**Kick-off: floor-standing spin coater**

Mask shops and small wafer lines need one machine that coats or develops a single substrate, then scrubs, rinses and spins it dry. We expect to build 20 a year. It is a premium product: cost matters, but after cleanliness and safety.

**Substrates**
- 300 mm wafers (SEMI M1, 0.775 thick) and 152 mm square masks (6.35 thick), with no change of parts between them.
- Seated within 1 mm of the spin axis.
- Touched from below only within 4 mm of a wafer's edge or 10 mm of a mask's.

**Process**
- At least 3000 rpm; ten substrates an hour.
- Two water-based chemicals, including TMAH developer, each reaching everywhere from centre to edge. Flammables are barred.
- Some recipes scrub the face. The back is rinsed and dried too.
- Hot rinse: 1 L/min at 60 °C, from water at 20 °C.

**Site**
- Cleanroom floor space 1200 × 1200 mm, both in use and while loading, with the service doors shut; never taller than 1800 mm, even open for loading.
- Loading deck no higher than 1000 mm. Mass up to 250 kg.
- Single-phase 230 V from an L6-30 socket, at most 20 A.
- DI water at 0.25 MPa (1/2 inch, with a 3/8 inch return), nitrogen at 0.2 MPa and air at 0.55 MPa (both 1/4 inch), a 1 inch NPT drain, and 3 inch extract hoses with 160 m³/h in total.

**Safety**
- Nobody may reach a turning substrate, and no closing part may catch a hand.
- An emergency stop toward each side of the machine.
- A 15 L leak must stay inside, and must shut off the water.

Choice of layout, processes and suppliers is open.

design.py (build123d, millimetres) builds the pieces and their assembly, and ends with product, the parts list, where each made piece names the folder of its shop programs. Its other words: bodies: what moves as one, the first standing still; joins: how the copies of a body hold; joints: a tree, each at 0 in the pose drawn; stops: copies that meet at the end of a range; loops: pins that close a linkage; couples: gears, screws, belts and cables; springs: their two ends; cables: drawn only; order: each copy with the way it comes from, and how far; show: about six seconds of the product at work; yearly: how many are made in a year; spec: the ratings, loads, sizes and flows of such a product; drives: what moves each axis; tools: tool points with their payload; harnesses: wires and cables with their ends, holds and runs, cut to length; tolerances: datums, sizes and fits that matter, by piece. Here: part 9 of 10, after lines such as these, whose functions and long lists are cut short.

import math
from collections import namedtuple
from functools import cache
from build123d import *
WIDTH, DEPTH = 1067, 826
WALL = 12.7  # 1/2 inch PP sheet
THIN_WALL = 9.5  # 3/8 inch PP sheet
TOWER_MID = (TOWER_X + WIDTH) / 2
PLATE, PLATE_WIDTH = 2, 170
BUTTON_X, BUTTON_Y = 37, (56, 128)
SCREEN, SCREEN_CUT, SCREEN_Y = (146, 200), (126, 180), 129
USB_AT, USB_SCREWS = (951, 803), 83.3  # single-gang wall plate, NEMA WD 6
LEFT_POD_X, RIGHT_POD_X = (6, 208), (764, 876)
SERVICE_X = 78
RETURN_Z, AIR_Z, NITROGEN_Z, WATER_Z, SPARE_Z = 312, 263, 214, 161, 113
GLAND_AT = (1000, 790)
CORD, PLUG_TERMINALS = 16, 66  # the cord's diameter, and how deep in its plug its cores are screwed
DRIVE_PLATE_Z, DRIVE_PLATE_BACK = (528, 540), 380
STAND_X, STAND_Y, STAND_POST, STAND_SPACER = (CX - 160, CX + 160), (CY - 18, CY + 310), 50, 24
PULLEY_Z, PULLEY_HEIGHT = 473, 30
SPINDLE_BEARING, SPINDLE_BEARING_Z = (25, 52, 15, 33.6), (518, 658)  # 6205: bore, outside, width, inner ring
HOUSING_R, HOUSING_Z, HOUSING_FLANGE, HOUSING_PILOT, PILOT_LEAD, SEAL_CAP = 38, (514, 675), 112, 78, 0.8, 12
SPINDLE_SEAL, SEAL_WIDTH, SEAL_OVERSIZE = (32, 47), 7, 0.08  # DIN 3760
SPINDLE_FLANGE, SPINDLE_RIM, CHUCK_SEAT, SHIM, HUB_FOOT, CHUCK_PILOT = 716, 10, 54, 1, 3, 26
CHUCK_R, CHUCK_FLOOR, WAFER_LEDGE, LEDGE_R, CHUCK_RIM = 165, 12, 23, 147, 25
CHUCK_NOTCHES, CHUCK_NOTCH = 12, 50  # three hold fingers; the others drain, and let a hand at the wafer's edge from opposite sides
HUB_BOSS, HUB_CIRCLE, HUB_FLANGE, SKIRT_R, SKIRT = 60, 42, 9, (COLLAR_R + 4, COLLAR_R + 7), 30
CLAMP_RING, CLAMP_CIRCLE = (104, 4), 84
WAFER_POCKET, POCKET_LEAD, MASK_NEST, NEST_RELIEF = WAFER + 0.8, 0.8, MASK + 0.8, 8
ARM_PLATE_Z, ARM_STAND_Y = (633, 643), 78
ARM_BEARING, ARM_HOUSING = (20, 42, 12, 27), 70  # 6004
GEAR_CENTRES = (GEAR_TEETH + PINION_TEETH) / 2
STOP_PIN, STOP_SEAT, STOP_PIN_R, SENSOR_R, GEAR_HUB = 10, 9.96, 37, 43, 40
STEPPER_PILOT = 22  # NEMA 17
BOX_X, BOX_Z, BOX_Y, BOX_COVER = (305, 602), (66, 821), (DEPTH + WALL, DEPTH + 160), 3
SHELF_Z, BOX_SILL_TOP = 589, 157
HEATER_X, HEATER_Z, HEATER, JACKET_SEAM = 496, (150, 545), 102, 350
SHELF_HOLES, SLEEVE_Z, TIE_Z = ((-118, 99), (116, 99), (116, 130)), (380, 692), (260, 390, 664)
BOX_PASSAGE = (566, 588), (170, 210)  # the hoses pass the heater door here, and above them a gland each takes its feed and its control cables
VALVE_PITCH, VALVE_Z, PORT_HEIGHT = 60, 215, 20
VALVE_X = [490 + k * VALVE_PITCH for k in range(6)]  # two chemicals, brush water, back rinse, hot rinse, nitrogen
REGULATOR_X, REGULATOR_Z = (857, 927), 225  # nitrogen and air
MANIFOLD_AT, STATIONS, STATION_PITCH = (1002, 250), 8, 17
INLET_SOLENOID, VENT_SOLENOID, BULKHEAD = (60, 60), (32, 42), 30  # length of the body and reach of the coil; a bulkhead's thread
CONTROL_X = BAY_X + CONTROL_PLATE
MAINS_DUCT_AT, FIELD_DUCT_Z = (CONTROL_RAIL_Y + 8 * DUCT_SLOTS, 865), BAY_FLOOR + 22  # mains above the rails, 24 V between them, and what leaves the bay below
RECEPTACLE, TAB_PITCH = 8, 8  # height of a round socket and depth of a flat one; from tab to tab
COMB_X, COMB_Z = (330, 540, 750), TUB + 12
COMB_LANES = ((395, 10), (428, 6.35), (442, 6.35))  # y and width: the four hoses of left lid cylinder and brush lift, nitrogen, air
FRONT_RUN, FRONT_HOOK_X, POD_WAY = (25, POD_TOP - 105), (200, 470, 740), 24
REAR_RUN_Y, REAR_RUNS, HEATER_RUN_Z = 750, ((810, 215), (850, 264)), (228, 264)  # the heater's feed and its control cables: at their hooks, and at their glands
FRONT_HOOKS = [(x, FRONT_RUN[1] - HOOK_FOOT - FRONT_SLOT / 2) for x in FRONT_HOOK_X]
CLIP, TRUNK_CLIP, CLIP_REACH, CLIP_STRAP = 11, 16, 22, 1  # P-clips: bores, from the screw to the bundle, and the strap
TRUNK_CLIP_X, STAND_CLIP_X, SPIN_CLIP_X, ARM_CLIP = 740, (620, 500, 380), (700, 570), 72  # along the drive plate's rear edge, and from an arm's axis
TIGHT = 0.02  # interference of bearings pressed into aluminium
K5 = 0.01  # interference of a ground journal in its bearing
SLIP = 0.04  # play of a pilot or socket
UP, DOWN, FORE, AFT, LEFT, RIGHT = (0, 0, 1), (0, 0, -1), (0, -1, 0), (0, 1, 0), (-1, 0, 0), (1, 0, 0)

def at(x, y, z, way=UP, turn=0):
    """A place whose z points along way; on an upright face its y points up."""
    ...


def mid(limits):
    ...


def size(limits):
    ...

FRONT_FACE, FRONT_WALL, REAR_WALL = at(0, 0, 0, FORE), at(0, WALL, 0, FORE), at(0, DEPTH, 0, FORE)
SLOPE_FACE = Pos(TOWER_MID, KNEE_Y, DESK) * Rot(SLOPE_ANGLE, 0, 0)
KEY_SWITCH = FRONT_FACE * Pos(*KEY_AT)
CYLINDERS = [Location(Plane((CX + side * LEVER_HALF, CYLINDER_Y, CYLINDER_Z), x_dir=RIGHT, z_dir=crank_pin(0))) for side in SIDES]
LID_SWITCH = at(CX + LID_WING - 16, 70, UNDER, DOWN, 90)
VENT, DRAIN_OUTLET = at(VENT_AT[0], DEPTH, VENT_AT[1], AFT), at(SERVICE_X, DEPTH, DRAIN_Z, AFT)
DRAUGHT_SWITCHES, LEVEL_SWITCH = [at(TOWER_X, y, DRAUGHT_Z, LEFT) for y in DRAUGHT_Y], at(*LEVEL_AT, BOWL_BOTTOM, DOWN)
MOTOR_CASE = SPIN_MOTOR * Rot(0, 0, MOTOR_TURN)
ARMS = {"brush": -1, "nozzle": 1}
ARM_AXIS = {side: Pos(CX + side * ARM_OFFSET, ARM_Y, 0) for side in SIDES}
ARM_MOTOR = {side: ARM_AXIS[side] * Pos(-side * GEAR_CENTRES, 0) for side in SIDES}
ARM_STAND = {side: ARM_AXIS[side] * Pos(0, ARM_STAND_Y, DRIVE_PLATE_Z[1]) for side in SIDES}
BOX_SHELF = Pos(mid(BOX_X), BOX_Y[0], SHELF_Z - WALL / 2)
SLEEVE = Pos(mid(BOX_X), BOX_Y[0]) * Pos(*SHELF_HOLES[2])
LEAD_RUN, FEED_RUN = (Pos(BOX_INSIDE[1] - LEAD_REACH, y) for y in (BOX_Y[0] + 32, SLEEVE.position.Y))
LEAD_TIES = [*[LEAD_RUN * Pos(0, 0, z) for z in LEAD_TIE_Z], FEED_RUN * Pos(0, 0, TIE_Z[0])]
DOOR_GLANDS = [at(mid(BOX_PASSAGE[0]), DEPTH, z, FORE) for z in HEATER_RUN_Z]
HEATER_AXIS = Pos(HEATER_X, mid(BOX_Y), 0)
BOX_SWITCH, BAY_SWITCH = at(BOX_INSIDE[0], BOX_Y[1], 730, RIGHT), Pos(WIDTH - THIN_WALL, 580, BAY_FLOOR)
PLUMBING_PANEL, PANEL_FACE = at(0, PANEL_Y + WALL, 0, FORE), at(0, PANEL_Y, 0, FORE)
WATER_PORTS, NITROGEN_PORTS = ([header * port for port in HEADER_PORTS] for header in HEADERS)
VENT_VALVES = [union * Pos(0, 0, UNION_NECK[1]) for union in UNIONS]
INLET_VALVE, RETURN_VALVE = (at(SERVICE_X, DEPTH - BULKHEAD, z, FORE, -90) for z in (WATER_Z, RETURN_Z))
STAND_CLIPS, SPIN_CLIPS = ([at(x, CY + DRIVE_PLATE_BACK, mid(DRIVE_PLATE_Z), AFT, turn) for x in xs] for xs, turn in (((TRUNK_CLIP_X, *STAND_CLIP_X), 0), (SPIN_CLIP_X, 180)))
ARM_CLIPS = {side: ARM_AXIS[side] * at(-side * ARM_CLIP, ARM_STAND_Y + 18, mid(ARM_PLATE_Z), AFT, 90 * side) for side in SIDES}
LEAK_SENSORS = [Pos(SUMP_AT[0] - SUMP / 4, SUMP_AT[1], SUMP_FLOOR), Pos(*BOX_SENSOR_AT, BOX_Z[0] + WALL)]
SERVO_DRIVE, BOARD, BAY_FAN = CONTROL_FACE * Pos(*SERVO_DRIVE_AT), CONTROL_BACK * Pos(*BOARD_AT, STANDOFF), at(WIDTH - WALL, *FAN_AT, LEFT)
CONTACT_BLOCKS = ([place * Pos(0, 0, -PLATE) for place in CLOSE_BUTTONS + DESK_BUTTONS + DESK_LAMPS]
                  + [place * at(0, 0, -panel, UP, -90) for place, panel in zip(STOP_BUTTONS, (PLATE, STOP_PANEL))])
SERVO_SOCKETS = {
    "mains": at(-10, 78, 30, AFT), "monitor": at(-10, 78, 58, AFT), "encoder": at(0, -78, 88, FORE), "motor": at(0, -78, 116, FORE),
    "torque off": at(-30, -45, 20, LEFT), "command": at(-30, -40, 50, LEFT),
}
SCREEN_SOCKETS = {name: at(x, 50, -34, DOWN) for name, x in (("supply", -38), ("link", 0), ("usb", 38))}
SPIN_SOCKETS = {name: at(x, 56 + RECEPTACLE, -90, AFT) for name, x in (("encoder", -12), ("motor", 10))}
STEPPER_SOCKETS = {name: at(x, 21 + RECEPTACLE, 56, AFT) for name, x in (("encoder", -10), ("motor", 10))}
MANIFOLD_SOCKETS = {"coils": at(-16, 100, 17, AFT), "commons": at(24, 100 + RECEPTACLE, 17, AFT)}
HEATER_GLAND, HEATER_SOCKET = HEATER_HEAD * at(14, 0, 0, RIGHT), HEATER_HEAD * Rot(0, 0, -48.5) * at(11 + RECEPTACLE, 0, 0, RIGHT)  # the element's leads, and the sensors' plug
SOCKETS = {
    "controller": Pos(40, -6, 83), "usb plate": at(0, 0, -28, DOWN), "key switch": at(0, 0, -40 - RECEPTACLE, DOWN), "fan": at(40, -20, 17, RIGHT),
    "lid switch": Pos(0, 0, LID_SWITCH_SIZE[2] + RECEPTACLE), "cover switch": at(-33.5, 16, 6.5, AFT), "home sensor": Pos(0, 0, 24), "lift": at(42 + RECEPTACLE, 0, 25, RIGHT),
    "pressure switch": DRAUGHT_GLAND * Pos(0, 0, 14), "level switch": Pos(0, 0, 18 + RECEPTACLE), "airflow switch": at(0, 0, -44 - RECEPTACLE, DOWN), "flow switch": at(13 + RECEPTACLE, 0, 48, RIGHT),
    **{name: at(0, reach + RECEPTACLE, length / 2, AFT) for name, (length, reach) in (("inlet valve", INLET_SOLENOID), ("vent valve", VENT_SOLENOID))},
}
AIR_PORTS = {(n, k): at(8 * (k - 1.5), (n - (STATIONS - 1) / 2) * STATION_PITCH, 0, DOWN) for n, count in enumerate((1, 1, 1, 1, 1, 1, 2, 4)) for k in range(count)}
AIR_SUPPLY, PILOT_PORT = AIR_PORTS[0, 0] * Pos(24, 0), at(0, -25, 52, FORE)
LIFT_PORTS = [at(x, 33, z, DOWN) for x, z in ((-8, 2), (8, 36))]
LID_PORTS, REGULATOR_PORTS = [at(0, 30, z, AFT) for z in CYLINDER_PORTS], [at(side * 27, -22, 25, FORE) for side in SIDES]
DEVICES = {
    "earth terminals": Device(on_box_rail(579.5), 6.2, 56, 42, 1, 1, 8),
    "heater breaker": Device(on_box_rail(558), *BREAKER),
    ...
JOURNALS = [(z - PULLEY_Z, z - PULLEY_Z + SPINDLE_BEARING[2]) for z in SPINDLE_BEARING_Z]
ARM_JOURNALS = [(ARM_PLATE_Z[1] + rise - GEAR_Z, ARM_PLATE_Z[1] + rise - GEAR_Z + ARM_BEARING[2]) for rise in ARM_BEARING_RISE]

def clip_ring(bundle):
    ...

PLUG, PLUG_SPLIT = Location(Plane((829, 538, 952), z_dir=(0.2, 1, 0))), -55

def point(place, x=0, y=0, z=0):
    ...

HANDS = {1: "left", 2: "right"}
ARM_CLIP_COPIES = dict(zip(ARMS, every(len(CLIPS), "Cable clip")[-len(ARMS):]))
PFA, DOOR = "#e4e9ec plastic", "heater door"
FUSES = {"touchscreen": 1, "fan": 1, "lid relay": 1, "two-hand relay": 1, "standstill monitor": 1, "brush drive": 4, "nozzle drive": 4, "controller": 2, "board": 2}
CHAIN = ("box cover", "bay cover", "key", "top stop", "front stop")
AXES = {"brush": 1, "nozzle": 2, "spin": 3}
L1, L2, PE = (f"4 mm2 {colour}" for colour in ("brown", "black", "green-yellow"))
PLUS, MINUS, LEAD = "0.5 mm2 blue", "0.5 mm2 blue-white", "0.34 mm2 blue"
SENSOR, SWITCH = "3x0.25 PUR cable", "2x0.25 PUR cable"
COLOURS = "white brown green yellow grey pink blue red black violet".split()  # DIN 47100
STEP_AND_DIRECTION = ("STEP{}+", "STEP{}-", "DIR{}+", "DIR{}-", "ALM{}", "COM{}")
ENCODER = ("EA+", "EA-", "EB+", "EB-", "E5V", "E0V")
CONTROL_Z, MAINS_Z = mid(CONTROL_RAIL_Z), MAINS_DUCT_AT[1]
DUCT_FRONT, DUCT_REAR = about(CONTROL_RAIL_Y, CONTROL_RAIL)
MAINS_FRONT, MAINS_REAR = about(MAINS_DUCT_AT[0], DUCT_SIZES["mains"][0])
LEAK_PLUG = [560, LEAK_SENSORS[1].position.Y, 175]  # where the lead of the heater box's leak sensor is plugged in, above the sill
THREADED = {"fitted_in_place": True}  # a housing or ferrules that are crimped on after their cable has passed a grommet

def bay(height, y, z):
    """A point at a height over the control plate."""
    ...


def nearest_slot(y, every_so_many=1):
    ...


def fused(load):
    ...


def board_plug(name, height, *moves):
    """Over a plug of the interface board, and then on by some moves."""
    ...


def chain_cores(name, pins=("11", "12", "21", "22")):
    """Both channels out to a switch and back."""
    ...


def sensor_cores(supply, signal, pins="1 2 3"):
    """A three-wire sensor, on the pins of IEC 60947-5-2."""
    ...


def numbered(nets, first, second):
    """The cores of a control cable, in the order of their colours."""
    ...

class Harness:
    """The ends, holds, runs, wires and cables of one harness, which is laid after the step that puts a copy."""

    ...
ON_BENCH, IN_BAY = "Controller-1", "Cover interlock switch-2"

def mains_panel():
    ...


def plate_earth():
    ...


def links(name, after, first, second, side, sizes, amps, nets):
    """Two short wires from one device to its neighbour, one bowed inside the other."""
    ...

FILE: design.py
def control_panel():
    loom = Harness("Control panel", ON_BENCH)
    loom.header("J1", "J10")
    loom.plug("torque off", "Servo drive-1", "pluggable 5.08 3", SERVO_DRIVE * SERVO_SOCKETS["torque off"], keyed="coding pins")
    # The safety circuit
    loom.wire("+24V_SAFETY", PLUS, 0.15, "safety supply +1", "safety relay A1")
    loom.wire("+24V_SAFETY", PLUS, 0.4, "safety supply +2", "safety relay 13", "safety relay 23")
    loom.wire("GND_SAFETY", MINUS, 0.55, "safety supply -1", "safety relay A2", "second contactor A2", "main contactor A2")
    loom.wire("GND_SAFETY>PE", "1.5 mm2 green-yellow", 0, "safety supply -2", "mains terminals PE14")
    for n, (contactor, deck) in enumerate((("main", "A"), ("second", "B")), 1):
        loom.wire(f"COIL{n}", PLUS, 0.2, f"safety relay {n}4", f"{contactor} contactor A1")
        loom.wire(f"CHANNEL{n}_0", PLUS, 0.05, f"safety relay S{n}1", f"safety terminals {deck}1")
        loom.wire(f"CHANNEL{n}_{len(CHAIN)}", PLUS, 0.05, f"safety terminals {deck}{2 * len(CHAIN)}", f"safety relay S{n}2")
        loom.wire(f"LID_SWITCH{n}", PLUS, 0.05, f"safety terminals {deck}14", f"safety relay {n + 2}3")
        loom.wire(f"LID_SAFE{n}", PLUS, 0.05, f"safety relay {n + 2}4", f"lid relay S{n}2")
        loom.wire(f"TORQUE{n}", PLUS, 0.03, f"lid relay {n}4", f"brush drive STO{n}", f"nozzle drive STO{n}", f"torque off.{n}")
    for n, pins in enumerate((("safety relay S33", "safety terminals A11"), ("safety terminals B11", "main contactor 21"),
                              ("main contactor 22", "second contactor 21"), ("second contactor 22", "safety relay S34"))):
        loom.wire(f"RESET{n}", PLUS, 0.05, *pins)
    # The fused loads
    loom.wire("+24V_SUPPLY", "2.5 mm2 blue", 10, "control supply +1", "supply terminals P0")
    loom.wire("GND", "2.5 mm2 blue-white", 10, "control supply -1", "supply terminals M0")
    loom.wire("GND>PE", "2.5 mm2 green-yellow", 0, "control supply -2", "mains terminals PE13")
    for load, net, amps, pluses, minuses in (
            ("lid relay", "+24V_LID", 0.55, [*[f"lid relay {mark}" for mark in ("A1", "13", "23", "33", "43")], "safety terminals A13"], ["lid relay A2", "safety terminals B13"]),
            ("two-hand relay", "+24V_HANDS", 0.17, ["two-hand relay A1", "safety terminals A17"], ["two-hand relay A2", "safety terminals B17"]),
            ("standstill monitor", "+24V_MONITOR", 0.17, ["standstill monitor A1", "standstill monitor 13"], ["standstill monitor A2"]),
            ("brush drive", "+24V_BRUSH", 3, ["brush drive +24V"], ["brush drive 0V"]),
            ("nozzle drive", "+24V_NOZZLE", 3, ["nozzle drive +24V"], ["nozzle drive 0V", "torque off.3"]),
            ("controller", "+24V_CONTROLLER", 1.6, ["controller +24V"], ["controller 0V"]),
            ("board", "+24V_IN", 0.8, ["J1.1"], ["J1.2"])):
        plus, minus = fused(load)
        gauge = "0.75" if FUSES[load] > 2 else "0.5"
        loom.wire(net, f"{gauge} mm2 blue", amps, plus, *pluses)
        loom.wire("GND", f"{gauge} mm2 blue-white", amps, minus, *minuses)
    # What the lid relay, the standstill monitor and the two-hand relay switch
    loom.wire("PILOT_COMMON", PLUS, 0.3, "lid relay 34", "safety terminals A12")
    loom.wire("LID_SHUT", PLUS, 0.01, "lid relay 44", "controller I1")
    loom.wire("LID_UP_COMMON", PLUS, 0.05, "standstill monitor 14", "safety terminals B12")
    loom.wire("AT_REST", PLUS, 0.01, "standstill monitor Y32", "controller I2")
    for n, (hand, pole) in enumerate((("LEFT", 15), ("RIGHT", 19)), 1):
        for k, (net, mark) in enumerate((("COMMON", f"A{pole}"), ("MADE", f"B{pole}"), ("FREE", f"B{pole + 1}")), 1):
            loom.wire(f"{hand}_{net}", PLUS, 0.03, f"two-hand relay S{n}{k}", f"safety terminals {mark}")
    loom.wire("LID_DOWN_COIL", PLUS, 0.05, "J10.1", "two-hand relay 13")
    loom.wire("TWO_HAND", PLUS, 0.05, "two-hand relay 14", "J10.2")
    last = loom.trunk("control", 20, loom.on_rails())[-1]
    loom.dress("torque off", last, duct="control")
    rise = bay(30, DUCT_REAR + 11, CONTROL_Z - 4)
    loom.dress("J1", *board_plug("supply", 42), bay(42, rise[1], 650), rise, last)
    loom.dress("J10", *board_plug("two-hand", 36, (0, 0, 20)), bay(30, rise[1], 660), rise, last)
    return loom


def axis_cable(axis):
    """Step and direction to a drive, and its alarm back."""
    loom, level = Harness(f"{axis.title()} axis", ON_BENCH), CONTROL_Z + 5
    outputs, inputs = ([mark.format(n) for mark in STEP_AND_DIRECTION] for n in (AXES[axis], ""))
    loom.clamps("controller", "controller", outputs)
    if axis in ARMS:
        loom.clamps("drive", f"{axis} drive", inputs)
        loom.dress("controller", loom.slot("control", level, "controller"), loom.slot("control", level, "drive"), "drive", cover="twisted")
        for output, mark, colour in zip(outputs, inputs, COLOURS):
            loom.wire(output, f"0.25 mm2 {colour}", 0.02, f"controller.{output}", f"drive.{mark}")
    else:
        loom.plug("drive", "Servo drive-1", "D-sub 15", SERVO_DRIVE * SERVO_SOCKETS["command"])
        loom.dress("controller", loom.slot("control", level, "controller"), "drive", duct="control")
        loom.cable("6x0.14 screened cable", "controller", "drive", 0.02, numbered(outputs, outputs, range(1, 7)))
    return loom


def board_ribbon():
    loom, header = Harness("Board ribbon", ON_BENCH), DEVICES["controller"].place * SOCKETS["controller"]
    loom.header("J16", exit=list(DOWN))
    loom.plug("controller", "Controller-1", "IDC 26", header, exit=list(DOWN))
    folds = board_plug("controller", 21.6, (0, 0, -16), (header.position.X + 3 - CONTROL_X - 21.6, 0, 0), (0, 0, -22))[1:]
    loom.dress("J16", *folds, (folds[-1][0], header.position.Y, folds[-1][2]), "controller")
    loom.cables.append({"kind": "ribbon 26-way", "from": "J16", "to": "controller"})
    return loom


def bay_switch_cable():
    loom, mouth = Harness("Bay switch", IN_BAY), BAY_SWITCH * SOCKETS["cover switch"]
    loom.field("bay cover")
    loom.plug("switch", "Cover interlock switch-2", "spade 2.8", mouth, pitch=TAB_PITCH)
    level, back = mouth.position.Z, DUCT_REAR + 55
    loom.dress("bay cover terminals", loom.slot("field", level, "bay cover terminals"), bay(69, 260, level), bay(69, back, level), (mouth.position.X, back, level), "switch", duct="field")
    loom.cable("4x0.25 PUR cable", "bay cover terminals", "switch", 0.05, chain_cores("bay cover", "1234"))
    return loom


def frame_earth():
    loom, terminal = Harness("Frame earth", IN_BAY), "mains terminals PE9"
    loom.lug("frame", "Frame earth stud-1")
    loom.wire("PE", PE, 0, terminal, "frame.1")
    x, y, _ = loom.ends["frame"]["at"]
    loom.dress(terminal, loom.slot("mains", MAINS_Z, terminal), bay(42, 570, MAINS_Z), bay(42, MAINS_REAR + 40, MAINS_Z), (x, MAINS_REAR + 45, 825), (x, y, 825), "frame", duct="mains")
    return loom

def tower_earths():
    """With slack, to the two plates that lift off the tower."""
    loom = Harness("Tower earths", IN_BAY)
    for name, stud, mark in (("desk", "Panel earth stud-1", "PE7"), ("screen", "Panel earth stud-2", "PE8")):
        loom.lug(name, stud)
        loom.wire("PE", PE, 0, f"mains terminals {mark}", f"{name}.1")
    loom.breakout("strip", bay(42, 472, MAINS_Z))
    loom.breakout("tower", bay(42, 335, MAINS_Z))
    loom.drop("mains", MAINS_Z, loom.on_rails(), "strip")
    loom.dress("strip", "tower", duct="mains")
    desk, screen = (loom.ends[name]["at"] for name in ("desk", "screen"))
    loom.dress("tower", bay(42, MAINS_FRONT - 12, MAINS_Z), (desk[0], 185, 840), (desk[0], 135, 840), (desk[0], 135, desk[2]), "desk")
    slot = nearest_slot(screen[1] + 12)
    loom.dress("tower", bay(42, slot, MAINS_Z), bay(42, slot, 896), bay(30, screen[1], 905), bay(30, *screen[1:]), "screen")
    return loom


def front_harness():
    """Both pods, the lid switch, the exhaust's pressure switches and the bowl's level switch."""
    loom, lane, later = Harness("Front", IN_BAY), FIELD_DUCT_Z - 10, {"after": "@process deck"}
    loom.field("front stop", "lid switch", "left close", "right close", **THREADED)
    loom.block("front stop", 7, "11 12 21 22")
    loom.singles(PLUS, "front stop terminals", "front stop", 0.05, chain_cores("front stop"))
    for n, (hand, pole, lamp) in enumerate((("left", 15, 17), ("right", 19, 18)), 1):
        loom.block(f"{hand} close", n, "13 14 21 22 X1 X2")
        cores = "{0}_COMMON C{1} 13, {0}_COMMON C{2} 21, {0}_MADE D{1} 14, {0}_FREE D{2} 22, +24V_HANDS C{3} X1".format(hand.upper(), pole, pole + 1, lamp)
        loom.singles(PLUS, f"{hand} close terminals", f"{hand} close", 0.03, cores)
        loom.wire("GND", MINUS, 0.02, f"{hand} close terminals.D{lamp}", f"{hand} close.X2")
        loom.clamps(f"draught {n} input", "controller", [f"I{n + 2}", f"P{n + 2}"], **THREADED)
        loom.plug(f"draught {n}", f"Exhaust pressure switch-{n}", "M12 4", DRAUGHT_SWITCHES[n - 1] * SOCKETS["pressure switch"], keyed="marked sleeves")
        loom.cable(SWITCH, f"draught {n} input", f"draught {n}", 0.01, f"+24V_CONTROLLER P{n + 2} 1 brown, DRAUGHT{n} I{n + 2} 4 black")
    loom.plug("lid switch", "Lid interlock switch-1", "M8 4", LID_SWITCH * SOCKETS["lid switch"], **later)
    loom.cable("4x0.25 PUR cable", "lid switch terminals", "lid switch", 0.05, "+24V_LID C13 1 brown, LID_SWITCH1 C14 2 white, GND D13 3 blue, LID_SWITCH2 D14 4 black")
    loom.clamps("level input", "controller", ["I5", "P5", "M5"], **THREADED)
    loom.plug("level switch", "Level switch-1", "M8 3", LEVEL_SWITCH * SOCKETS["level switch"], exit=list(RIGHT), row=list(AFT), **later)
    loom.cable(SENSOR, "level input", "level switch", 0.02, sensor_cores("+24V_CONTROLLER", "LEVEL", "P5 I5 M5"))

    # Along the field duct, up the partition and through it
    x, y, _ = loom.tie(13, "front 1", "front 2")
    entry = loom.grommet("front")
    loom.breakout("controller", (x, 380, lane))
    loom.breakout("strip", (x, DUCT_FRONT + 10, lane))
    loom.drop("field", lane, ["draught 1 input", "draught 2 input", "level input"], "controller")
    loom.drop("field", lane, [f"{name} terminals" for name in ("front stop", "lid switch", "left close", "right close")], "strip")
    loom.dress("controller", "strip", duct="field")
    loom.dress("strip", (x, y, lane), "front 1", "front 2", (x, y, 710), bay(42, y, 750), bay(42, *entry[1:]), "entry")

    # The switches
    lid, level = (loom.ends[name]["at"] for name in ("lid switch", "level switch"))
    x, y, z = loom.tie(7.5, "switches")
    loom.tie(4.5, "level")
    loom.dress("entry", (lid[0], *entry[1:]), "lid switch")
    loom.dress("entry", (835, *entry[1:]), (835, 105, z), (x, 135, z), "switches")
    loom.dress("entry", (825, *entry[1:]), (*loom.ends["draught 2"]["at"][:2], z), "draught 2")
    loom.dress("switches", (x, 190, z), (*loom.ends["draught 1"]["at"][:2], z), "draught 1")
    drop = loom.holds["level"]["at"]
    loom.dress("switches", (x, 205, z), (drop[0], 205, 725), (*drop[:2], 690), "level", (*drop[:2], level[2] - 8), (level[0] + 60, level[1], level[2] - 8), "level switch")

    # The pods: a loop in each lets its plate be lifted out
    for n, (x, _) in enumerate(FRONT_HOOKS, 1):
        loom.grip(f"hook {n}", f"Front cable hook-{n}", at(x + THIN_WALL / 2, *FRONT_RUN, RIGHT))
    left, right, z = mid(LEFT_POD_X), mid(RIGHT_POD_X), FRONT_RUN[1]
    loom.breakout("left pod", (left, -18, z - 12), DOWN)
    loom.dress("entry", (850, *entry[1:]), (790, *FRONT_RUN), "hook 3", "hook 2", "hook 1", cover="grey sleeve")
    loom.dress("hook 1", (left, *FRONT_RUN), (left, -18, z), "left pod")
    for name, side in (("front stop", -1), ("left close", 1)):
        x = loom.ends[name]["at"][0]
        loom.dress("left pod", (left, -14, z - 35), (x + side * 15, -14, z - 35), (x, -6, z + 20), name)
    loom.dress("entry", (right + 5, *entry[1:]), (right + 5, 30, z + 5), (right, -18, z), (right, -14, z - 35), (right - 30, -14, z - 35), (right - 30, -12, z + 5), (right, -6, z + 24), "right close")
    return loom


def tower_harness():
    """Desk, key switch, touchscreen, USB port, top emergency stop and fan."""
    loom, lane, screen = Harness("Tower", IN_BAY), FIELD_DUCT_Z + 8, SLOPE_FACE * Pos(0, SCREEN_Y, PLATE)
    loom.header("J2", "J3", "J11", "J12", keyed="marked sleeves")
    loom.field("key", "top stop", "reset")
    for n, (name, ref) in enumerate((("start", "J2"), ("stop", "J3")), 3):
        lamp = f"{name} lamp"
        loom.block(name, n, "13 14 23 24" if name == "start" else "13 14")
        loom.block(lamp, n, ". . . . X1 X2")
        loom.breakout(f"{name} fork", point(CONTACT_BLOCKS[n - 1], 0, -6, -68), UP)
        for end in (name, lamp):
            loom.dress(f"{name} fork", end)
        loom.wire("+24V_SENSORS", LEAD, 0.03, f"{ref}.1", f"{name}.13", f"{lamp}.X1")
        loom.wire(name.upper(), LEAD, 0.02, f"{ref}.2", f"{name}.14")
        loom.wire(f"{name.upper()}_LAMP", LEAD, 0.02, f"{ref}.3", f"{lamp}.X2")
    loom.singles(PLUS, "reset terminals", "start", 0.05, "RESET0 C11 23, RESET1 D11 24")
    for n, (name, ref) in enumerate((("alarm", "J11"), ("power", "J12")), 5):
        loom.block(name, n, ". . . . X1 X2")
        loom.singles(LEAD, ref, name, 0.02, f"+24V 1 X1, {name.upper()}_LAMP 2 X2")
    loom.block("top stop", 8, "11 12 21 22")
    loom.singles(PLUS, "top stop terminals", "top stop", 0.05, chain_cores("top stop"))
    loom.plug("key", "Key switch-1", "M8 4", KEY_SWITCH * SOCKETS["key switch"], after="Key switch-1")
    loom.cable("4x0.25 PUR cable", "key terminals", "key", 0.05, chain_cores("key", "1234"))
    for name, by in (("supply", "pluggable 5.08 2"), ("link", "D-sub 9"), ("usb", "USB-A")):
        loom.plug(f"screen {name}", "Touchscreen case-1", by, screen * SCREEN_SOCKETS[name])
    loom.plug("fan", "Bay fan-1", "spade 2.8", BAY_FAN * SOCKETS["fan"], pitch=TAB_PITCH)
    for load, end, amps in (("touchscreen", "screen supply", 0.42), ("fan", "fan", 0.09)):
        loom.wire(f"+24V_{load.upper()}", PLUS, amps, fused(load)[0], f"{end}.1")
        loom.wire("GND", MINUS, amps, fused(load)[1], f"{end}.2")
    loom.clamps("serial port", "controller", ["A", "B", "SG"])
    loom.cable("3x0.14 screened twisted cable", "serial port", "screen link", 0.05, "RS485_A A 2 white, RS485_B B 1 brown, RS485_GND SG 5 green")
    loom.plug("usb port", "USB plate-1", "USB-A", FRONT_FACE * Pos(*USB_AT) * SOCKETS["usb plate"], after="USB plate-1")
    loom.cables.append({"kind": "USB cable", "d": 4, "from": "screen usb", "to": "usb port", "amps": 0.5})

    # Out of the front ends of both ducts, and up the partition
    x, y, _ = loom.tie(9, "tower 1")
    outer = loom.tie(12, "tower 2")[0]
    loom.breakout("buttons", (x, DUCT_REAR - 20, lane))
    loom.breakout("strip", (x, DUCT_FRONT, lane))
    loom.breakout("lamps", bay(42, 470, CONTROL_Z + 6))
    loom.breakout("fuses", (outer, DUCT_FRONT + 10, CONTROL_Z - 4))
    for ref, name in (("J2", "start"), ("J3", "stop")):
        loom.dress(ref, *board_plug(name, 36, (0, 0, -40)), "buttons")
    for ref, name in (("J11", "alarm"), ("J12", "power")):
        loom.dress(ref, *board_plug(name, 46, (0, 0, 20)), bay(46, DUCT_REAR + 16, 650), bay(46, DUCT_REAR + 8, CONTROL_Z - 4), "lamps")
    loom.drop("field", lane, [f"{name} terminals" for name in ("key", "top stop", "reset")], "strip")
    loom.drop("control", CONTROL_Z + 7, ["serial port"], "lamps")
    loom.drop("control", CONTROL_Z, loom.on_rails(), "fuses")
    loom.dress("buttons", "strip", duct="field")
    loom.dress("lamps", "fuses", duct="control")
    loom.dress("strip", (x, y, lane), "tower 1", "tower 2")
    loom.dress("fuses", (outer, y, CONTROL_Z - 4), "tower 2")

    # The desk's wires hang in a loop, so that its plate can be lifted
    loom.breakout("desk", (TOWER_MID - 15, mid(BUTTON_Y), 820), RIGHT)
    loom.dress("tower 2", (outer, y, 820), "desk")
    for name in ("start fork", "stop fork", "alarm", "power"):
        block = (loom.holds | loom.ends)[name]["at"]
        loom.dress("desk", (TOWER_MID + 15, mid(BUTTON_Y), 820), (*block[:2], 828), name)
    key = loom.ends["key"]["at"]
    loom.dress("desk", (980, mid(BUTTON_Y), 820), (980, 135, 812), (key[0], 135, key[2]), "key")

    # Along the cheek
    x = loom.tie(8, "cheek 1", "cheek 2")[0]
    loom.tie(5, "cheek 3")
    loom.dress("tower 2", (x, y, 891), (x, 250, 893), "cheek 1", "cheek 2")
    usb = loom.ends["usb port"]["at"]
    loom.dress("usb port", (usb[0], 90, usb[2]), (935, 170, 850), (x + 10, 190, 891), (x, 250, 894), "cheek 1")
    for name in SCREEN_SOCKETS:
        behind = point(screen * SCREEN_SOCKETS[name], z=85)
        loom.dress("cheek 2", (x, 460, 915), (behind[0] - 35, behind[1], 905), behind, f"screen {name}")
    stop, fan = (loom.ends[name]["at"] for name in ("top stop", "fan"))
    loom.dress("cheek 2", "cheek 3")
    loom.dress("cheek 3", (x, 570, 945), (*stop[:2], 950), "top stop")
    loom.dress("cheek 3", (x, 610, 945), (fan[0], 610, fan[2]), "fan")
    return loom


def plumbing_harness():
    """Solenoid manifold, inlet, return and vent valves, flow switch, airflow switch and the tub's leak sensor."""
    loom, lane, manifold = Harness("Plumbing", IN_BAY), FIELD_DUCT_Z - 6, PANEL_FACE * Pos(*MANIFOLD_AT)
    loom.header("J9", "J14", **THREADED)
    loom.header("J6", "J7", keyed="marked sleeves", **THREADED)
    loom.field("commons", **THREADED)
    loom.plug("coils", "Solenoid manifold-1", "D-sub 15", manifold * MANIFOLD_SOCKETS["coils"])
    loom.plug("commons", "Solenoid manifold-1", "M12 4", manifold * MANIFOLD_SOCKETS["commons"])
    coils = [f"{name}_COIL" for name in ("CHEMICAL_1", "CHEMICAL_2", "BRUSH_WATER", "BACK_RINSE", "HOT_RINSE", "NITROGEN", "BRUSH_LIFT", "LID_UP", "LID_DOWN")]
    loom.cable("10x0.25 PUR cable", "J9", "coils", 0.05, numbered(["+24V", *coils], range(1, 11), (15, *range(1, 10))))  # its plus is the common of the solenoid that lowers the lid
    loom.cable(SWITCH, "commons terminals", "commons", 0.3, "PILOT_COMMON C12 1 brown, LID_UP_COMMON D12 4 black")
    valves = [("inlet", "Water inlet valve-1", "M12 4", INLET_VALVE * SOCKETS["inlet valve"], 0.33),
              *[(f"vent {n}", f"Canister vent valve-{n}", "M8 3", place * SOCKETS["vent valve"], 0.17) for n, place in enumerate(VENT_VALVES, 1)],
              ("return", "Water return valve-1", "M12 4", RETURN_VALVE * SOCKETS["inlet valve"], 0.33)]
    for n, (name, copy, by, mouth, amps) in enumerate(valves, 1):
        loom.clamps(f"{name} output", "controller", [f"Q{n}", f"M{n}"], **THREADED)
        loom.plug(name, copy, by, mouth, keyed="marked sleeves")
        loom.cable(SWITCH, f"{name} output", name, amps, f"{name.upper().replace(' ', '')}_VALVE Q{n} 4 black, GND M{n} 3 blue")
    loom.plug("leak", "Leak sensor-1", "lead", LEAK_SENSORS[0] * Pos(0, 0, 13))
    loom.cable(SENSOR, "J6", "leak", 0.02, "+24V_SENSORS 1 1 brown, LEAK 2 2 black, GND 3 3 blue")
    loom.plug("airflow", "Airflow switch-1", "M12 4", VENT * SOCKETS["airflow switch"])
    loom.cable(SENSOR, "J7", "airflow", 0.04, sensor_cores("+24V_SENSORS", "AIRFLOW"))
    loom.plug("flow", "Flow switch-1", "M8 3", WATER_PORTS[4] * SOCKETS["flow switch"])
    loom.cable("2x0.22 PUR cable", "J14", "flow", 0.26, "HEATER_FREE 1 4 black, CUT_OUT 2 1 brown")

    # In the bay
    x, y, _ = loom.grommet("floor")
    loom.breakout("controller", (x, DUCT_REAR + 10, lane))
    loom.drop("field", lane, ["commons terminals", *[f"{name} output" for name, *_ in valves]], "controller")
    loom.dress("controller", (x, y, lane), "entry")
    loom.run("J9", 270, *board_plug("valves", 55, (10, 60, -20)), (x, y, 520), "entry")
    for ref, name, height in (("J14", "flow", 62), ("J6", "leak", 46), ("J7", "airflow", 46)):
        over = board_plug(name, height)[0]
        loom.dress(ref, over, (over[0], y, over[2]), (x, y, 500), "entry")

    # Under the bay's floor to the front
    left, _, z = loom.tie(13, "floor 1", "floor 2", "floor 3")
    loom.tie(12, "floor 4")
    loom.run("entry", 148, (x, y - 30, 425), "floor 1", 126, "floor 2", 116, "floor 3", 141, "floor 4", cover="ties")
    loom.run("floor 4", 190, (950, 170, z - 10), "coils")
    mouth = loom.ends["commons"]["at"]
    loom.dress("floor 4", (left, 150, z), (mouth[0], 150, z - 5), (*mouth[:2], z - 5), "commons")
    for name, front in (("vent 1", 95), ("vent 2", 110)):
        mouth = loom.ends[name]["at"]
        loom.dress("floor 4", (left, front, z - 10), (mouth[0], front, mouth[2]), name)

    # Behind the plumbing panel
    _, back, level = loom.tie(7, "sensors 1")
    loom.tie(4, "sensors 2")
    flow, leak = (loom.ends[name]["at"] for name in ("flow", "leak"))
    loom.dress("floor 3", (left, 348, z), (left, 348, level), (left, back, level), "sensors 1")
    loom.dress("sensors 1", "sensors 2", (730, loom.holds["sensors 2"]["at"][1], level), (730, *flow[1:]), "flow")
    loom.dress("sensors 1", (825, back, level), (825, back + 25, 140), (leak[0], 190, 135), (*leak[:2], 135), "leak")

    # Along the rear wall
    _, back, level = loom.tie(7, "rear 1", "rear 2", "rear 3")
    inlet, outlet, airflow = (loom.ends[name]["at"] for name in ("inlet", "return", "airflow"))
    loom.dress("entry", (x, y, level + 30), (x, back, level), "rear 1", "rear 2", "rear 3", (225, back, level), (225, *inlet[1:]), "inlet")
    loom.dress("rear 3", (225, *outlet[1:]), "return")
    loom.dress("entry", (x, y, 340), (airflow[0], 700, 280), (airflow[0], 700, airflow[2]), "airflow")
    return loom


def stand_harness():
    """Both arm drives with their home sensors, the lift's reed switches and the stand's earth."""
    loom, lane = Harness("Drive stand", "@drive stand"), FIELD_DUCT_Z - 6
    loom.header("J4", "J5", keyed="marked sleeves", **THREADED)
    loom.header("J8", **THREADED)
    _, y, z = loom.grommet("rear")
    loom.grip("trunk clip", "Trunk clip-1", STAND_CLIPS[0] * clip_ring(TRUNK_CLIP))
    for n, clip in enumerate(STAND_CLIPS[1:], 1):
        loom.grip(f"clip {n}", f"Cable clip-{n}", clip * clip_ring(CLIP))
    loom.breakout("drives", bay(56, DUCT_REAR - 10, lane))
    for n, (arm, side) in enumerate(ARMS.items(), 1):
        motor, name, ref = ARM_MOTOR[side] * Pos(0, 0, ARM_PLATE_Z[1]), arm.upper(), f"J{n + 3}"
        windings = ("A+", "A-", "B+", "B-")
        for part, marks, by, kind, amps in (("motor", windings, "M12 4", "4x0.5 flexible PUR cable", 2), ("encoder", ENCODER, "M12 8", "6x0.14 screened flexible cable", 0.1)):
            loom.clamps(f"{arm} {part} terminals", f"{arm} drive", marks, **THREADED)
            loom.plug(f"{arm} {part}", f"Arm motor case-{n}", by, motor * STEPPER_SOCKETS[part])
            loom.cable(kind, f"{arm} {part} terminals", f"{arm} {part}", amps, numbered([f"{name}_{mark}" for mark in marks], marks, range(1, 7)))
            loom.drop("field", lane, [f"{arm} {part} terminals"], "drives")
        sensor = ARM_AXIS[side] * Pos(side * SENSOR_R, 0, ARM_PLATE_Z[1]) * SOCKETS["home sensor"]
        loom.plug(f"{arm} home", f"Home sensor-{n}", "M8 3", sensor, exit=list(AFT))
        loom.cable("3x0.25 flexible PUR cable", ref, f"{arm} home", 0.02, sensor_cores("+24V_SENSORS", f"{name}_HOME"))
        loom.grip(f"{arm} clip", ARM_CLIP_COPIES[arm], ARM_CLIPS[side] * clip_ring(CLIP))
        for part in ("motor", "encoder"):
            loom.run(f"{arm} clip", 85, f"{arm} {part}")
        loom.run(f"{arm} clip", 175, (motor.position.X + side * 35, 745, 690), point(sensor, 0, 60, 25), f"{arm} home")
    loom.plug("lift", "Lift cylinder body-1", "M8 4", ARM_STAND[-1] * SOCKETS["lift"])
    loom.cable("4x0.14 PUR cable", "J8", "lift", 0.01, "+24V_SENSORS 1 1 brown, LIFT_UP 2 2 white, +24V_SENSORS 3 3 blue, LIFT_DOWN 4 4 black")
    loom.lug("stand", "Drive plate-1")
    loom.wire("PE", PE, 0, "mains terminals PE10", "stand.1")

    loom.run("drives", 275, bay(66, 700, 520), bay(50, y, z), "entry", cover="ties")
    riser = loom.tie(4.2, "earth 1", "earth 2")[:2]
    loom.dress("mains terminals PE10", loom.slot("mains", MAINS_Z - 4, "mains terminals PE10"), bay(24, MAINS_REAR, MAINS_Z - 4), (*riser, MAINS_Z - 4), "earth 1", duct="mains")
    loom.dress("earth 1", "earth 2", (*riser, 610), bay(22, y, z), "entry")
    for ref, name in (("J4", "brush home"), ("J5", "nozzle home"), ("J8", "lift")):
        loom.run(ref, 240, *board_plug(name, 50, (10, 50, 0)), bay(45, y, z), "entry")
    loom.run("entry", 140, "trunk clip", 121, "clip 1", 121, "clip 2", 121, "clip 3", 215, "brush clip", cover="ties")  # the last stretch takes up the brush's lift
    loom.run("trunk clip", 125, "nozzle clip", cover="ties")
    loom.dress("trunk clip", (690, 756, 552), (640, *loom.ends["stand"]["at"][1:]), "stand")
    loom.dress("clip 3", (340, 756, 556), (290, *loom.ends["lift"]["at"][1:]), "lift")
    return loom


def spin_motor_cables():
    loom = Harness("Spin motor", "@drive stand")
    z = loom.grommet("rear")[2]
    for n, clip in enumerate(SPIN_CLIPS, 1):
        loom.grip(f"clip {n}", f"Cable clip-{n + len(STAND_CLIP_X)}", clip * clip_ring(CLIP))
    for part, at_drive, at_motor, length in (("motor", "pluggable 5.08 4", "M17 4", 250), ("encoder", "D-sub 9", "M12 8", 205)):
        loom.plug(f"drive {part}", "Servo drive-1", at_drive, SERVO_DRIVE * SERVO_SOCKETS[part], **THREADED)
        loom.plug(part, "Spin motor case-1", at_motor, MOTOR_CASE * SPIN_SOCKETS[part])
        loom.run(f"drive {part}", length, (loom.ends[f"drive {part}"]["at"][0], 735, z), "entry")
        loom.run("clip 2", 280, (500, 740, 450), point(MOTOR_CASE * SPIN_SOCKETS[part], z=110), part)
    loom.run("entry", 200, "clip 1", 132, "clip 2", cover="ties")
    loom.cable("4x0.75 screened servo cable orange", "drive motor", "motor", 4.2, "U 1 1 brown, V 2 2 black, W 3 3 grey, PE 4 4 green-yellow")
    loom.cable("6x0.14 screened encoder cable green", "drive encoder", "encoder", 0.15, numbered([f"SPIN_{mark}" for mark in ENCODER], range(1, 7), range(1, 7)))
    return loom


def air_supply():
    """From the wall through the combs to the regulator, and from there to the manifold."""
    inlet, outlet = Harness("Air inlet", IN_BAY), Harness("Manifold air", IN_BAY)
    regulator, y = PANEL_FACE * Pos(REGULATOR_X[1], REGULATOR_Z), COMB_LANES[2][0]
    inlet.plug("wall", "Air inlet fitting-1", "fitting", at(SERVICE_X, DEPTH - BULKHEAD, AIR_Z, FORE))
    inlet.plug("regulator", "Regulator-2", "fitting", regulator * REGULATOR_PORTS[0])
    for n, x in enumerate(COMB_X, 1):
        inlet.grip(f"comb {n}", f"Tube comb-{n}", at(x + THIN_WALL / 2, y, COMB_Z, RIGHT))
    x = inlet.ends["regulator"]["at"][0]
    inlet.run("wall", 520, (SERVICE_X + 40, 670, 250), (235, y + 25, 135), "comb 1", 213, "comb 2", 213, "comb 3", 380, (x - 25, 410, 150), (x, 260, 148), "regulator")
    inlet.hose("wall", "regulator", 6.35)
    outlet.plug("regulator", "Regulator-2", "fitting", regulator * REGULATOR_PORTS[1])
    outlet.plug("manifold", "Solenoid manifold-1", "fitting", PANEL_FACE * Pos(*MANIFOLD_AT) * AIR_SUPPLY)
    outlet.run("regulator", 265, (955, 250, 140), (985, 320, 160), "manifold")
    outlet.hose("regulator", "manifold", 6.35)
    return inlet, outlet


def pilot_hoses():
    """Behind the plumbing panel, and through its arches to the six valves."""
    loom = Harness("Pilot air", IN_BAY)
    for n, bundle in enumerate((12, 10, 7), 1):
        y = loom.tie(bundle, f"pilots {n}")[1]
    loom.run("pilots 1", 137, "pilots 2", 122, "pilots 3")
    for n, (x, length) in enumerate(zip(VALVE_X, (240, 180, 240, 180, 255, 195))):
        station, valve = f"station {n + 1}", f"valve {n + 1}"
        loom.plug(station, "Solenoid manifold-1", "fitting", PANEL_FACE * Pos(*MANIFOLD_AT) * AIR_PORTS[n, 0])
        loom.plug(valve, f"Process valve-{n + 1}", "fitting", PANEL_FACE * Pos(x, VALVE_Z) * PILOT_PORT)
        loom.run(station, 155 + 8 * n, (975, 290, loom.ends[station]["at"][2]), "pilots 1")
        loom.run(f"pilots {3 - n // 2}", length, (x + 22, y, 165), (x + 14, 215, 152), valve)
        loom.hose(station, valve)
    return loom


def cylinder_hoses():
    """A pair each to the brush lift and to both lid cylinders, which swing on theirs."""
    loom, y = Harness("Cylinder air", "@drive stand"), COMB_LANES[0][0]
    loom.breakout("manifold", (MANIFOLD_AT[0], 320, 300))
    for n, x in enumerate(COMB_X, 1):
        loom.grip(f"comb {n}", f"Tube comb-{n}", at(x + THIN_WALL / 2, y, COMB_Z, RIGHT))
    post = (STAND_X[0] - STAND_POST / 2 - 4, STAND_Y[1])
    for n, z in enumerate((240, 440), 1):
        loom.grip(f"post {n}", "Stand post-2", Pos(*post, z), "tie")
    loom.tie(7, "left lid 1", "left lid 2", "right lid 1", "right lid 2")
    ports = [(f"lift {k + 1}", "Lift cylinder body-1", ARM_STAND[-1] * port, (6, k), "post 2") for k, port in enumerate(LIFT_PORTS)]
    ports += [(f"{hand} lid {k + 1} port", f"Lid cylinder barrel-{n}", CYLINDERS[n - 1] * port, (7, 2 * k + n - 1), f"{hand} lid 2") for n, hand in HANDS.items() for k, port in enumerate(LID_PORTS)]
    for (name, copy, mouth, station, hold), length in zip(ports, (180, 210, 170, 290, 180, 310)):
        loom.plug(name, copy, "fitting", mouth, **({"after": "@process deck"} if "lid" in name else {}))
        loom.plug(f"{name} station", "Solenoid manifold-1", "fitting", PANEL_FACE * Pos(*MANIFOLD_AT) * AIR_PORTS[station])
        loom.run(f"{name} station", 80, "manifold")
        loom.run(hold, length, name)
        loom.hose(f"{name} station", name)
    loom.run("manifold", 405, (990, 385, 230), (900, y, 120), "comb 3", 213, "comb 2", 213, "comb 1", 415, (80, y, 120), "left lid 1", 404, "left lid 2", cover="ties")
    loom.run("comb 1", 415, (260, 440, 140), (post[0], 640, 150), "post 1", 203, "post 2")
    loom.run("manifold", 335, (950, 380, 310), (875, 380, 350), "right lid 1", 142, "right lid 2")
    return loom


def over_door(loom, n, gland, length):
    """From the bay's floor to a hook, and in a bow, which the open door draws out, to the door's gland."""
    x, y, _ = loom.grommet("floor")
    hook, z = REAR_RUNS[n]
    loom.grip("hook", f"Rear cable hook-{n + 1}", at(hook + THIN_WALL / 2, REAR_RUN_Y, z, RIGHT))
    loom.grip("gland", gland, DOOR_GLANDS[n] * Pos(0, 0, 10))
    return ("entry", (x, y, z + 75), (x, REAR_RUN_Y, z), "hook"), ("hook", length, (720, 690, z - 25), (640, 715, z - 25), "gland")


def with_tail(loom):
    """It is laid with the cabinet's other harnesses; its tail is led through the heater door and connected once that is hung."""
    for spot in (*loom.ends.values(), *loom.holds.values()):
        if "board" not in spot and spot["at"][1] > DEPTH - WALL:
            spot["after"] = "@heater module"
    return loom


def heater_feed():
    """Three wires in a conduit, and in the box in a glass-fibre sleeve."""
    loom = Harness("Heater feed", IN_BAY)
    for net, size, amps, start, end in (("L1", L1, 13, "S4", "heater breaker 1"), ("L2", L2, 13, "S6", "heater breaker 3"), ("PE", PE, 0, "PE12", "earth terminals PE1")):
        loom.wire(net, size, amps, f"mains terminals {start}", end)
    x, y, _ = loom.tie(9, "feed 1")
    loom.tie(13, "feed 2")
    down, bow = over_door(loom, 0, "Conduit gland-1", 385)
    loom.grip("box", "Lead tie-3", LEAD_TIES[2])
    loom.breakout("strip", bay(32, 635, MAINS_Z + 5))
    loom.breakout("sleeve", point(SLEEVE, z=SLEEVE_Z[1] + 15), UP)
    loom.drop("mains", MAINS_Z + 5, [name for name in loom.on_rails() if name.startswith("mains")], "strip")
    loom.dress("strip", bay(32, MAINS_REAR - 30, MAINS_Z + 5), (x, y, MAINS_Z + 5), "feed 1")
    loom.dress("feed 1", "feed 2")
    loom.dress("feed 2", *down, cover="conduit 10")
    loom.run(*bow, cover="conduit 10")
    loom.dress("gland", point(FEED_RUN, z=HEATER_RUN_Z[0]), "box", point(FEED_RUN, z=300), point(SLEEVE, z=340), "sleeve")
    for k, name in enumerate(name for name in loom.on_rails() if not name.startswith("mains")):
        top = 768 + 6 * k
        loom.dress("sleeve", point(SLEEVE, z=top), (*loom.ends[name]["at"][:2], top), name)
    return with_tail(loom)


def heater_control():
    """Cover switch, leak sensor, the relay's and the contactor's inputs, cut-out and thermocouple."""
    loom, lane, heater = Harness("Heater control", IN_BAY), FIELD_DUCT_Z - 4, HEATER_AXIS * Pos(0, 0, HEATER_Z[0])
    loom.header("J13", "J15", **THREADED)
    loom.field("box cover", **THREADED)
    loom.plug("cover switch", "Cover interlock switch-1", "spade 2.8", BOX_SWITCH * SOCKETS["cover switch"], pitch=TAB_PITCH)
    loom.cable("4x0.25 PUR cable blue", "box cover terminals", "cover switch", 0.05, chain_cores("box cover", "1234"))
    loom.clamps("leak input", "controller", ["I6", "P6", "M6"], **THREADED)
    loom.ends["leak"] = {"by": "M8 3", "at": LEAK_PLUG, "out": list(UP), "mates": "Box leak sensor.plug", "body": DOOR}
    loom.cable(SENSOR, "leak input", "leak", 0.02, sensor_cores("+24V_CONTROLLER", "BOX_LEAK", "P6 I6 M6"))
    loom.plug("sensors", "Water heater-1", "M12 4", heater * HEATER_SOCKET, **THREADED)  # a plug with two cable outlets
    loom.cable(SWITCH, "J13", "sensors", 0.26, "CUT_OUT 1 1 blue, +24V 2 2 brown")
    loom.cable("2x0.22 screened type K thermocouple cable green", "J13", "sensors", 0, "TC_MINUS 3 3 white, TC_PLUS 4 4 green")
    loom.ends["jacket"] = {"by": "strip", "at": [540, 941, 795], "along": list(LEFT), "body": DOOR}
    loom.cable("3x0.22 PUR cable", "J15", "jacket", 0.26, "HEATER_RELAY 1 1 black, CONTACTOR_COIL 2 2 blue, HEATER_FREE 3 3 brown")
    loom.wire("HEATER_RELAY", "0.22 mm2 black", 0.02, "jacket.1", "solid-state relay A2")
    loom.wire("CONTACTOR_COIL", "0.22 mm2 blue", 0.24, "jacket.2", "heater contactor A2")
    loom.wire("HEATER_FREE", "0.22 mm2 brown", 0.26, "jacket.3", "heater contactor A1", "solid-state relay A1")

    down, bow = over_door(loom, 1, "Door cable gland-1", 410)
    x, y, _ = loom.holds["entry"]["at"]
    loom.breakout("controller", (x, DUCT_REAR - 20, lane))
    loom.drop("field", lane, ["box cover terminals", "leak input"], "controller")
    loom.dress("controller", (x, y, lane), "entry")
    for ref, name, height in (("J15", "heater", 72), ("J13", "sensors", 50)):
        over = board_plug(name, height)[0]
        loom.dress(ref, over, (over[0], y, over[2]), (x, y, 520), "entry")
    loom.dress(*down, cover="braid")
    loom.run(*bow, cover="braid")

    # In the box
    for n in (1, 2):
        loom.grip(f"box {n}", f"Lead tie-{n}", LEAD_TIES[n - 1])
    _, back, level = loom.tie(5, "door")
    z, switch = HEATER_RUN_Z[1], loom.ends["cover switch"]["at"]
    hole = point(BOX_SHELF, *SHELF_HOLES[0])[:2]
    loom.breakout("inside", (mid(BOX_PASSAGE[0]), BOX_Y[0] + 8, z))
    loom.dress("gland", "inside", point(LEAD_RUN, z=z), "box 1", "box 2")
    loom.dress("inside", (mid(BOX_PASSAGE[0]), LEAK_PLUG[1], z), (*LEAK_PLUG[:2], 222), "leak")
    loom.dress("box 2", point(LEAD_RUN, z=loom.ends["sensors"]["at"][2]), "sensors")
    side, hinge = loom.tie(4.8, "box side")[:2], loom.tie(4.2, "hinge side")[:2]
    loom.dress("box 2", point(LEAD_RUN, z=level), (500, back, level), "door", (hole[0], back, level), (*hole, level), (*hole, 605), (*side, 635),
               "box side", (*side, 790), (*switch[:2], 790), "cover switch")
    loom.dress("box 2", point(LEAD_RUN, z=555), *[(hinge[0] - 2, hinge[1], z) for z in (560, 605)], "hinge side", (*hinge, 795), "jacket")
    *fed, looped = loom.on_rails()
    for name in fed:
        loom.dress("jacket", (520, 941, 795), (*loom.ends[name]["at"][:2], 795), name)
    loom.dress(fed[-1], *[(*loom.ends[name]["at"][:2], 780) for name in (fed[-1], looped)], looped)
    return with_tail(loom)

def box_leak_lead():
    loom, sensor = Harness("Box leak sensor", "Leak sensor-2"), LEAK_SENSORS[1] * Pos(0, 0, 13)
    loom.plug("sensor", "Leak sensor-2", "lead", sensor)
    loom.ends["plug"] = {"by": "M8 3", "at": LEAK_PLUG, "out": list(DOWN), "mates": "Heater control.leak", "body": DOOR}
    loom.dress("sensor", point(sensor, z=12), (*LEAK_PLUG[:2], LEAK_PLUG[2] - 42), "plug")
    loom.cable(SENSOR, "sensor", "plug", 0.02, sensor_cores("+24V_CONTROLLER", "BOX_LEAK"))
    return loom


def element_leads():
    """The heater comes with them; they pass the shelf beside the sleeve."""
    loom, hole = Harness("Element", "Solid-state relay-1"), point(BOX_SHELF, *SHELF_HOLES[1])
    loom.plug("heater", "Water heater-1", "lead", HEATER_AXIS * Pos(0, 0, HEATER_Z[0]) * HEATER_GLAND)
    leads = ("L1_ELEMENT", "brown", 13, "solid-state relay 2"), ("L2_ELEMENT", "black", 13, "solid-state relay 4"), ("PE", "green-yellow", 0, "earth terminals PE2")
    for n, (net, colour, amps, end) in enumerate(leads, 1):
        loom.wire(net, f"2.5 mm2 silicone {colour}", amps, f"heater.{n}", end)
    x, y = hole[0] - 4, hole[1] - 3
    loom.breakout("shelf", (x, y, SHELF_Z), UP)
    loom.dress("heater", (x, y, loom.ends["heater"]["at"][2]), "shelf")
    for name in loom.on_rails():
        loom.dress("shelf", (x, y, 604), (*loom.ends[name]["at"][:2], 604), name)
    return loom


def supply_cord():
    """Its earth core is the longest, and so the last to be torn out."""
    loom, cores = Harness("Cord", "Plug body-1"), (("L1_IN", "X", "brown", "main breaker 1"), ("L2_IN", "Y", "black", "main breaker 3"), ("PE", "G", "green-yellow", "mains terminals PE6"))
    loom.ferrules("plug", "Plug body-1", {pin: PLUG * Rot(0, 0, 30 + 120 * k) * at(12.5, 0, PLUG_TERMINALS, DOWN) for k, (_, pin, *_) in enumerate(cores)}, "screw")
    loom.grip("plug clamp", "Plug clamp-1", PLUG * Pos(0, 0, 11))
    loom.grip("gland", "Cord gland-1", at(GLAND_AT[0], DEPTH + 15, GLAND_AT[1], AFT))
    loom.ends["jacket"] = {"by": "strip", "at": [GLAND_AT[0], DEPTH - 35, GLAND_AT[1]], "along": list(FORE)}
    loom.cable("3x6 rubber cord black", "plug", "jacket", 18, ", ".join(f"{net} {pin} {n} {colour}" for n, (net, pin, colour, _) in enumerate(cores, 1)), d=CORD)
    for n, (net, _, colour, end) in enumerate(cores, 1):
        loom.wire(net, f"6 mm2 {colour}", 0 if net == "PE" else 18, f"jacket.{n}", end)
    loom.run("plug", 53, "plug clamp", 1900, (798, 462, 972), (722, 425, 976), (640, 455, 962), (578, 540, 948), (660, 650, 960), (762, 655, 959), (838, 635, 915), (860, 560, 910),
             (838, 485, 925), (767, 440, 959), (708, 455, 950), (662, 530, 932), (660, 700, 940), (680, 825, 926), (715, 866, 868),
             (762, 881, 818), (840, 888, 797), (945, 905, 793), "gland", 50, "jacket")
    loom.breakout("duct", bay(60, 610, MAINS_Z + 3))
    loom.dress("jacket", (GLAND_AT[0], 750, GLAND_AT[1]), bay(60, 745, MAINS_Z + 3), "duct", cover="sleeve")
    *lives, earth = loom.on_rails()
    loom.drop("mains", MAINS_Z + 6, lives, "duct")
    loom.dress(earth, loom.slot("mains", MAINS_Z - 3, earth), bay(34, 500, MAINS_Z - 3), bay(66, 500, MAINS_Z + 3), "duct", duct="mains")
    return loom


harnesses = [vars(loom) for loom in (
    mains_panel(), plate_earth(),
    *links("Breaker link", ON_BENCH, ("main breaker", "2", "4"), ("earth-leakage switch", "4", "2"), -1, (L1, L2), 18, ("L1_BREAKER", "L2_BREAKER")),
    *links("Contactor link", ON_BENCH, ("main contactor", "2", "4"), ("second contactor", "4", "2"), -1, (L2, L1), 17.7, ("L2_BETWEEN", "L1_BETWEEN")),
    control_panel(), *map(axis_cable, AXES), board_ribbon(), bay_switch_cable(), frame_earth(), tower_earths(),
    front_harness(), tower_harness(), plumbing_harness(), stand_harness(), spin_motor_cables(), *air_supply(), pilot_hoses(), cylinder_hoses(),
    *links("Heater breaker link", "Heater contactor-1", ("heater breaker", "4", "2"), ("heater contactor", "2", "4"), -1, ("2.5 mm2 black", "2.5 mm2 brown"), 13, ("L2_HEATER", "L1_HEATER")),
    *links("Heater relay link", "Heater contactor-1", ("heater contactor", "3", "1"), ("solid-state relay", "1", "3"), 1, ("2.5 mm2 brown", "2.5 mm2 black"), 13, ("L1_RELAY", "L2_RELAY")),
    element_leads(), box_leak_lead(), heater_feed(), heater_control(), supply_cord())]

# ---------------------------------------------------------------- tolerances

K5_BAND = [0.002 - K5, 0.011 - K5]  # ISO 286 k5, on the size as drawn


def fit(z, diameter, band, x=0, **more):
    return {"at": [x, 0, z], "d": round(diameter, 3), "size": band} | more


def toleranced(datums, *features):
    return {"general": "ISO 2768-mK", "datums": [list(datum) for datum in datums], "features": list(features)}


tolerances = {
    "Spindle": toleranced([(0, 14, JOURNALS[1][1]), (0, SPINDLE_BEARING[0] / 2, mid(JOURNALS[1]))],
                          *[fit(mid(zs), SPINDLE_BEARING[0] + K5, K5_BAND, ra=0.4) for zs in JOURNALS],
                          fit(HOUSING_Z[1] + SEAL_CAP - SEAL_WIDTH - PULLEY_Z, SPINDLE_SEAL[0], "js9", ra=0.4),
                          fit(SPINDLE_FLANGE - PULLEY_Z + 5, CHUCK_PILOT - SLIP, "js7", position=0.04)),
    "Spindle housing": toleranced([(0, HOUSING_R + 10, DRIVE_PLATE_Z[0] - HOUSING_Z[0]), (0, HOUSING_PILOT / 2, mid(DRIVE_PLATE_Z) - HOUSING_Z[0])],
                                  fit(10, SPINDLE_BEARING[1] + SLIP / 2, "JS7", ra=0.8),
                                  fit(size(HOUSING_Z) - 10, SPINDLE_BEARING[1] - TIGHT, "JS7", position=0.04, ra=0.8)),
    "Chuck hub": toleranced([(0, HUB_CIRCLE / 2, -HUB_FOOT), (0, CHUCK_PILOT / 2, CHUCK_FLOOR / 2)], fit(CHUCK_FLOOR / 2, CHUCK_PILOT, "H7")),
    "Chuck": toleranced([(CLAMP_CIRCLE / 2, 0, 0), (0, HUB_BOSS / 2, 4)],
                        fit(4, HUB_BOSS, "H9"), {"at": [*polar(WAFER_POCKET / 2 - 1.5, 180 / CHUCK_NOTCHES), WAFER_LEDGE], "place": 0.05}),
    "Arm shaft": toleranced([(0, 12, ARM_JOURNALS[1][1]), (0, ARM_BEARING[0] / 2, mid(ARM_JOURNALS[1]))],
                            fit(mid(ARM_JOURNALS[0]), ARM_BEARING[0] - SLIP / 2, "js6", ra=0.4), fit(mid(ARM_JOURNALS[1]), ARM_BEARING[0] + K5, K5_BAND, ra=0.4)),
    "Arm housing": toleranced([(0, 26, 0), (0, ARM_BEARING[1] / 2, 5)],
                              fit(5, ARM_BEARING[1] - TIGHT, "JS7", ra=0.8), fit(ARM_HOUSING - 5, ARM_BEARING[1] + SLIP / 2, "JS7", ra=0.8)),
    "Arm plate": toleranced([(0, 40, size(ARM_PLATE_Z)), (0, ARM_BEARING[1] / 2, 5)],
                            fit(5, ARM_BEARING[1] + SLIP, "JS8"), fit(5, STEPPER_PILOT + SLIP, "H8", GEAR_CENTRES, position=0.05)),
    # Each lever is screwed to its block on the bench, and their dowel holes are reamed in line; they stay a pair.
    "together": [[f"{hand.title()} lid lever", f"{hand.title()} hinge block"] for hand in HANDS.values()],
}

product = {
    "name": "Floor-standing spin coater",
    "yearly": 20,
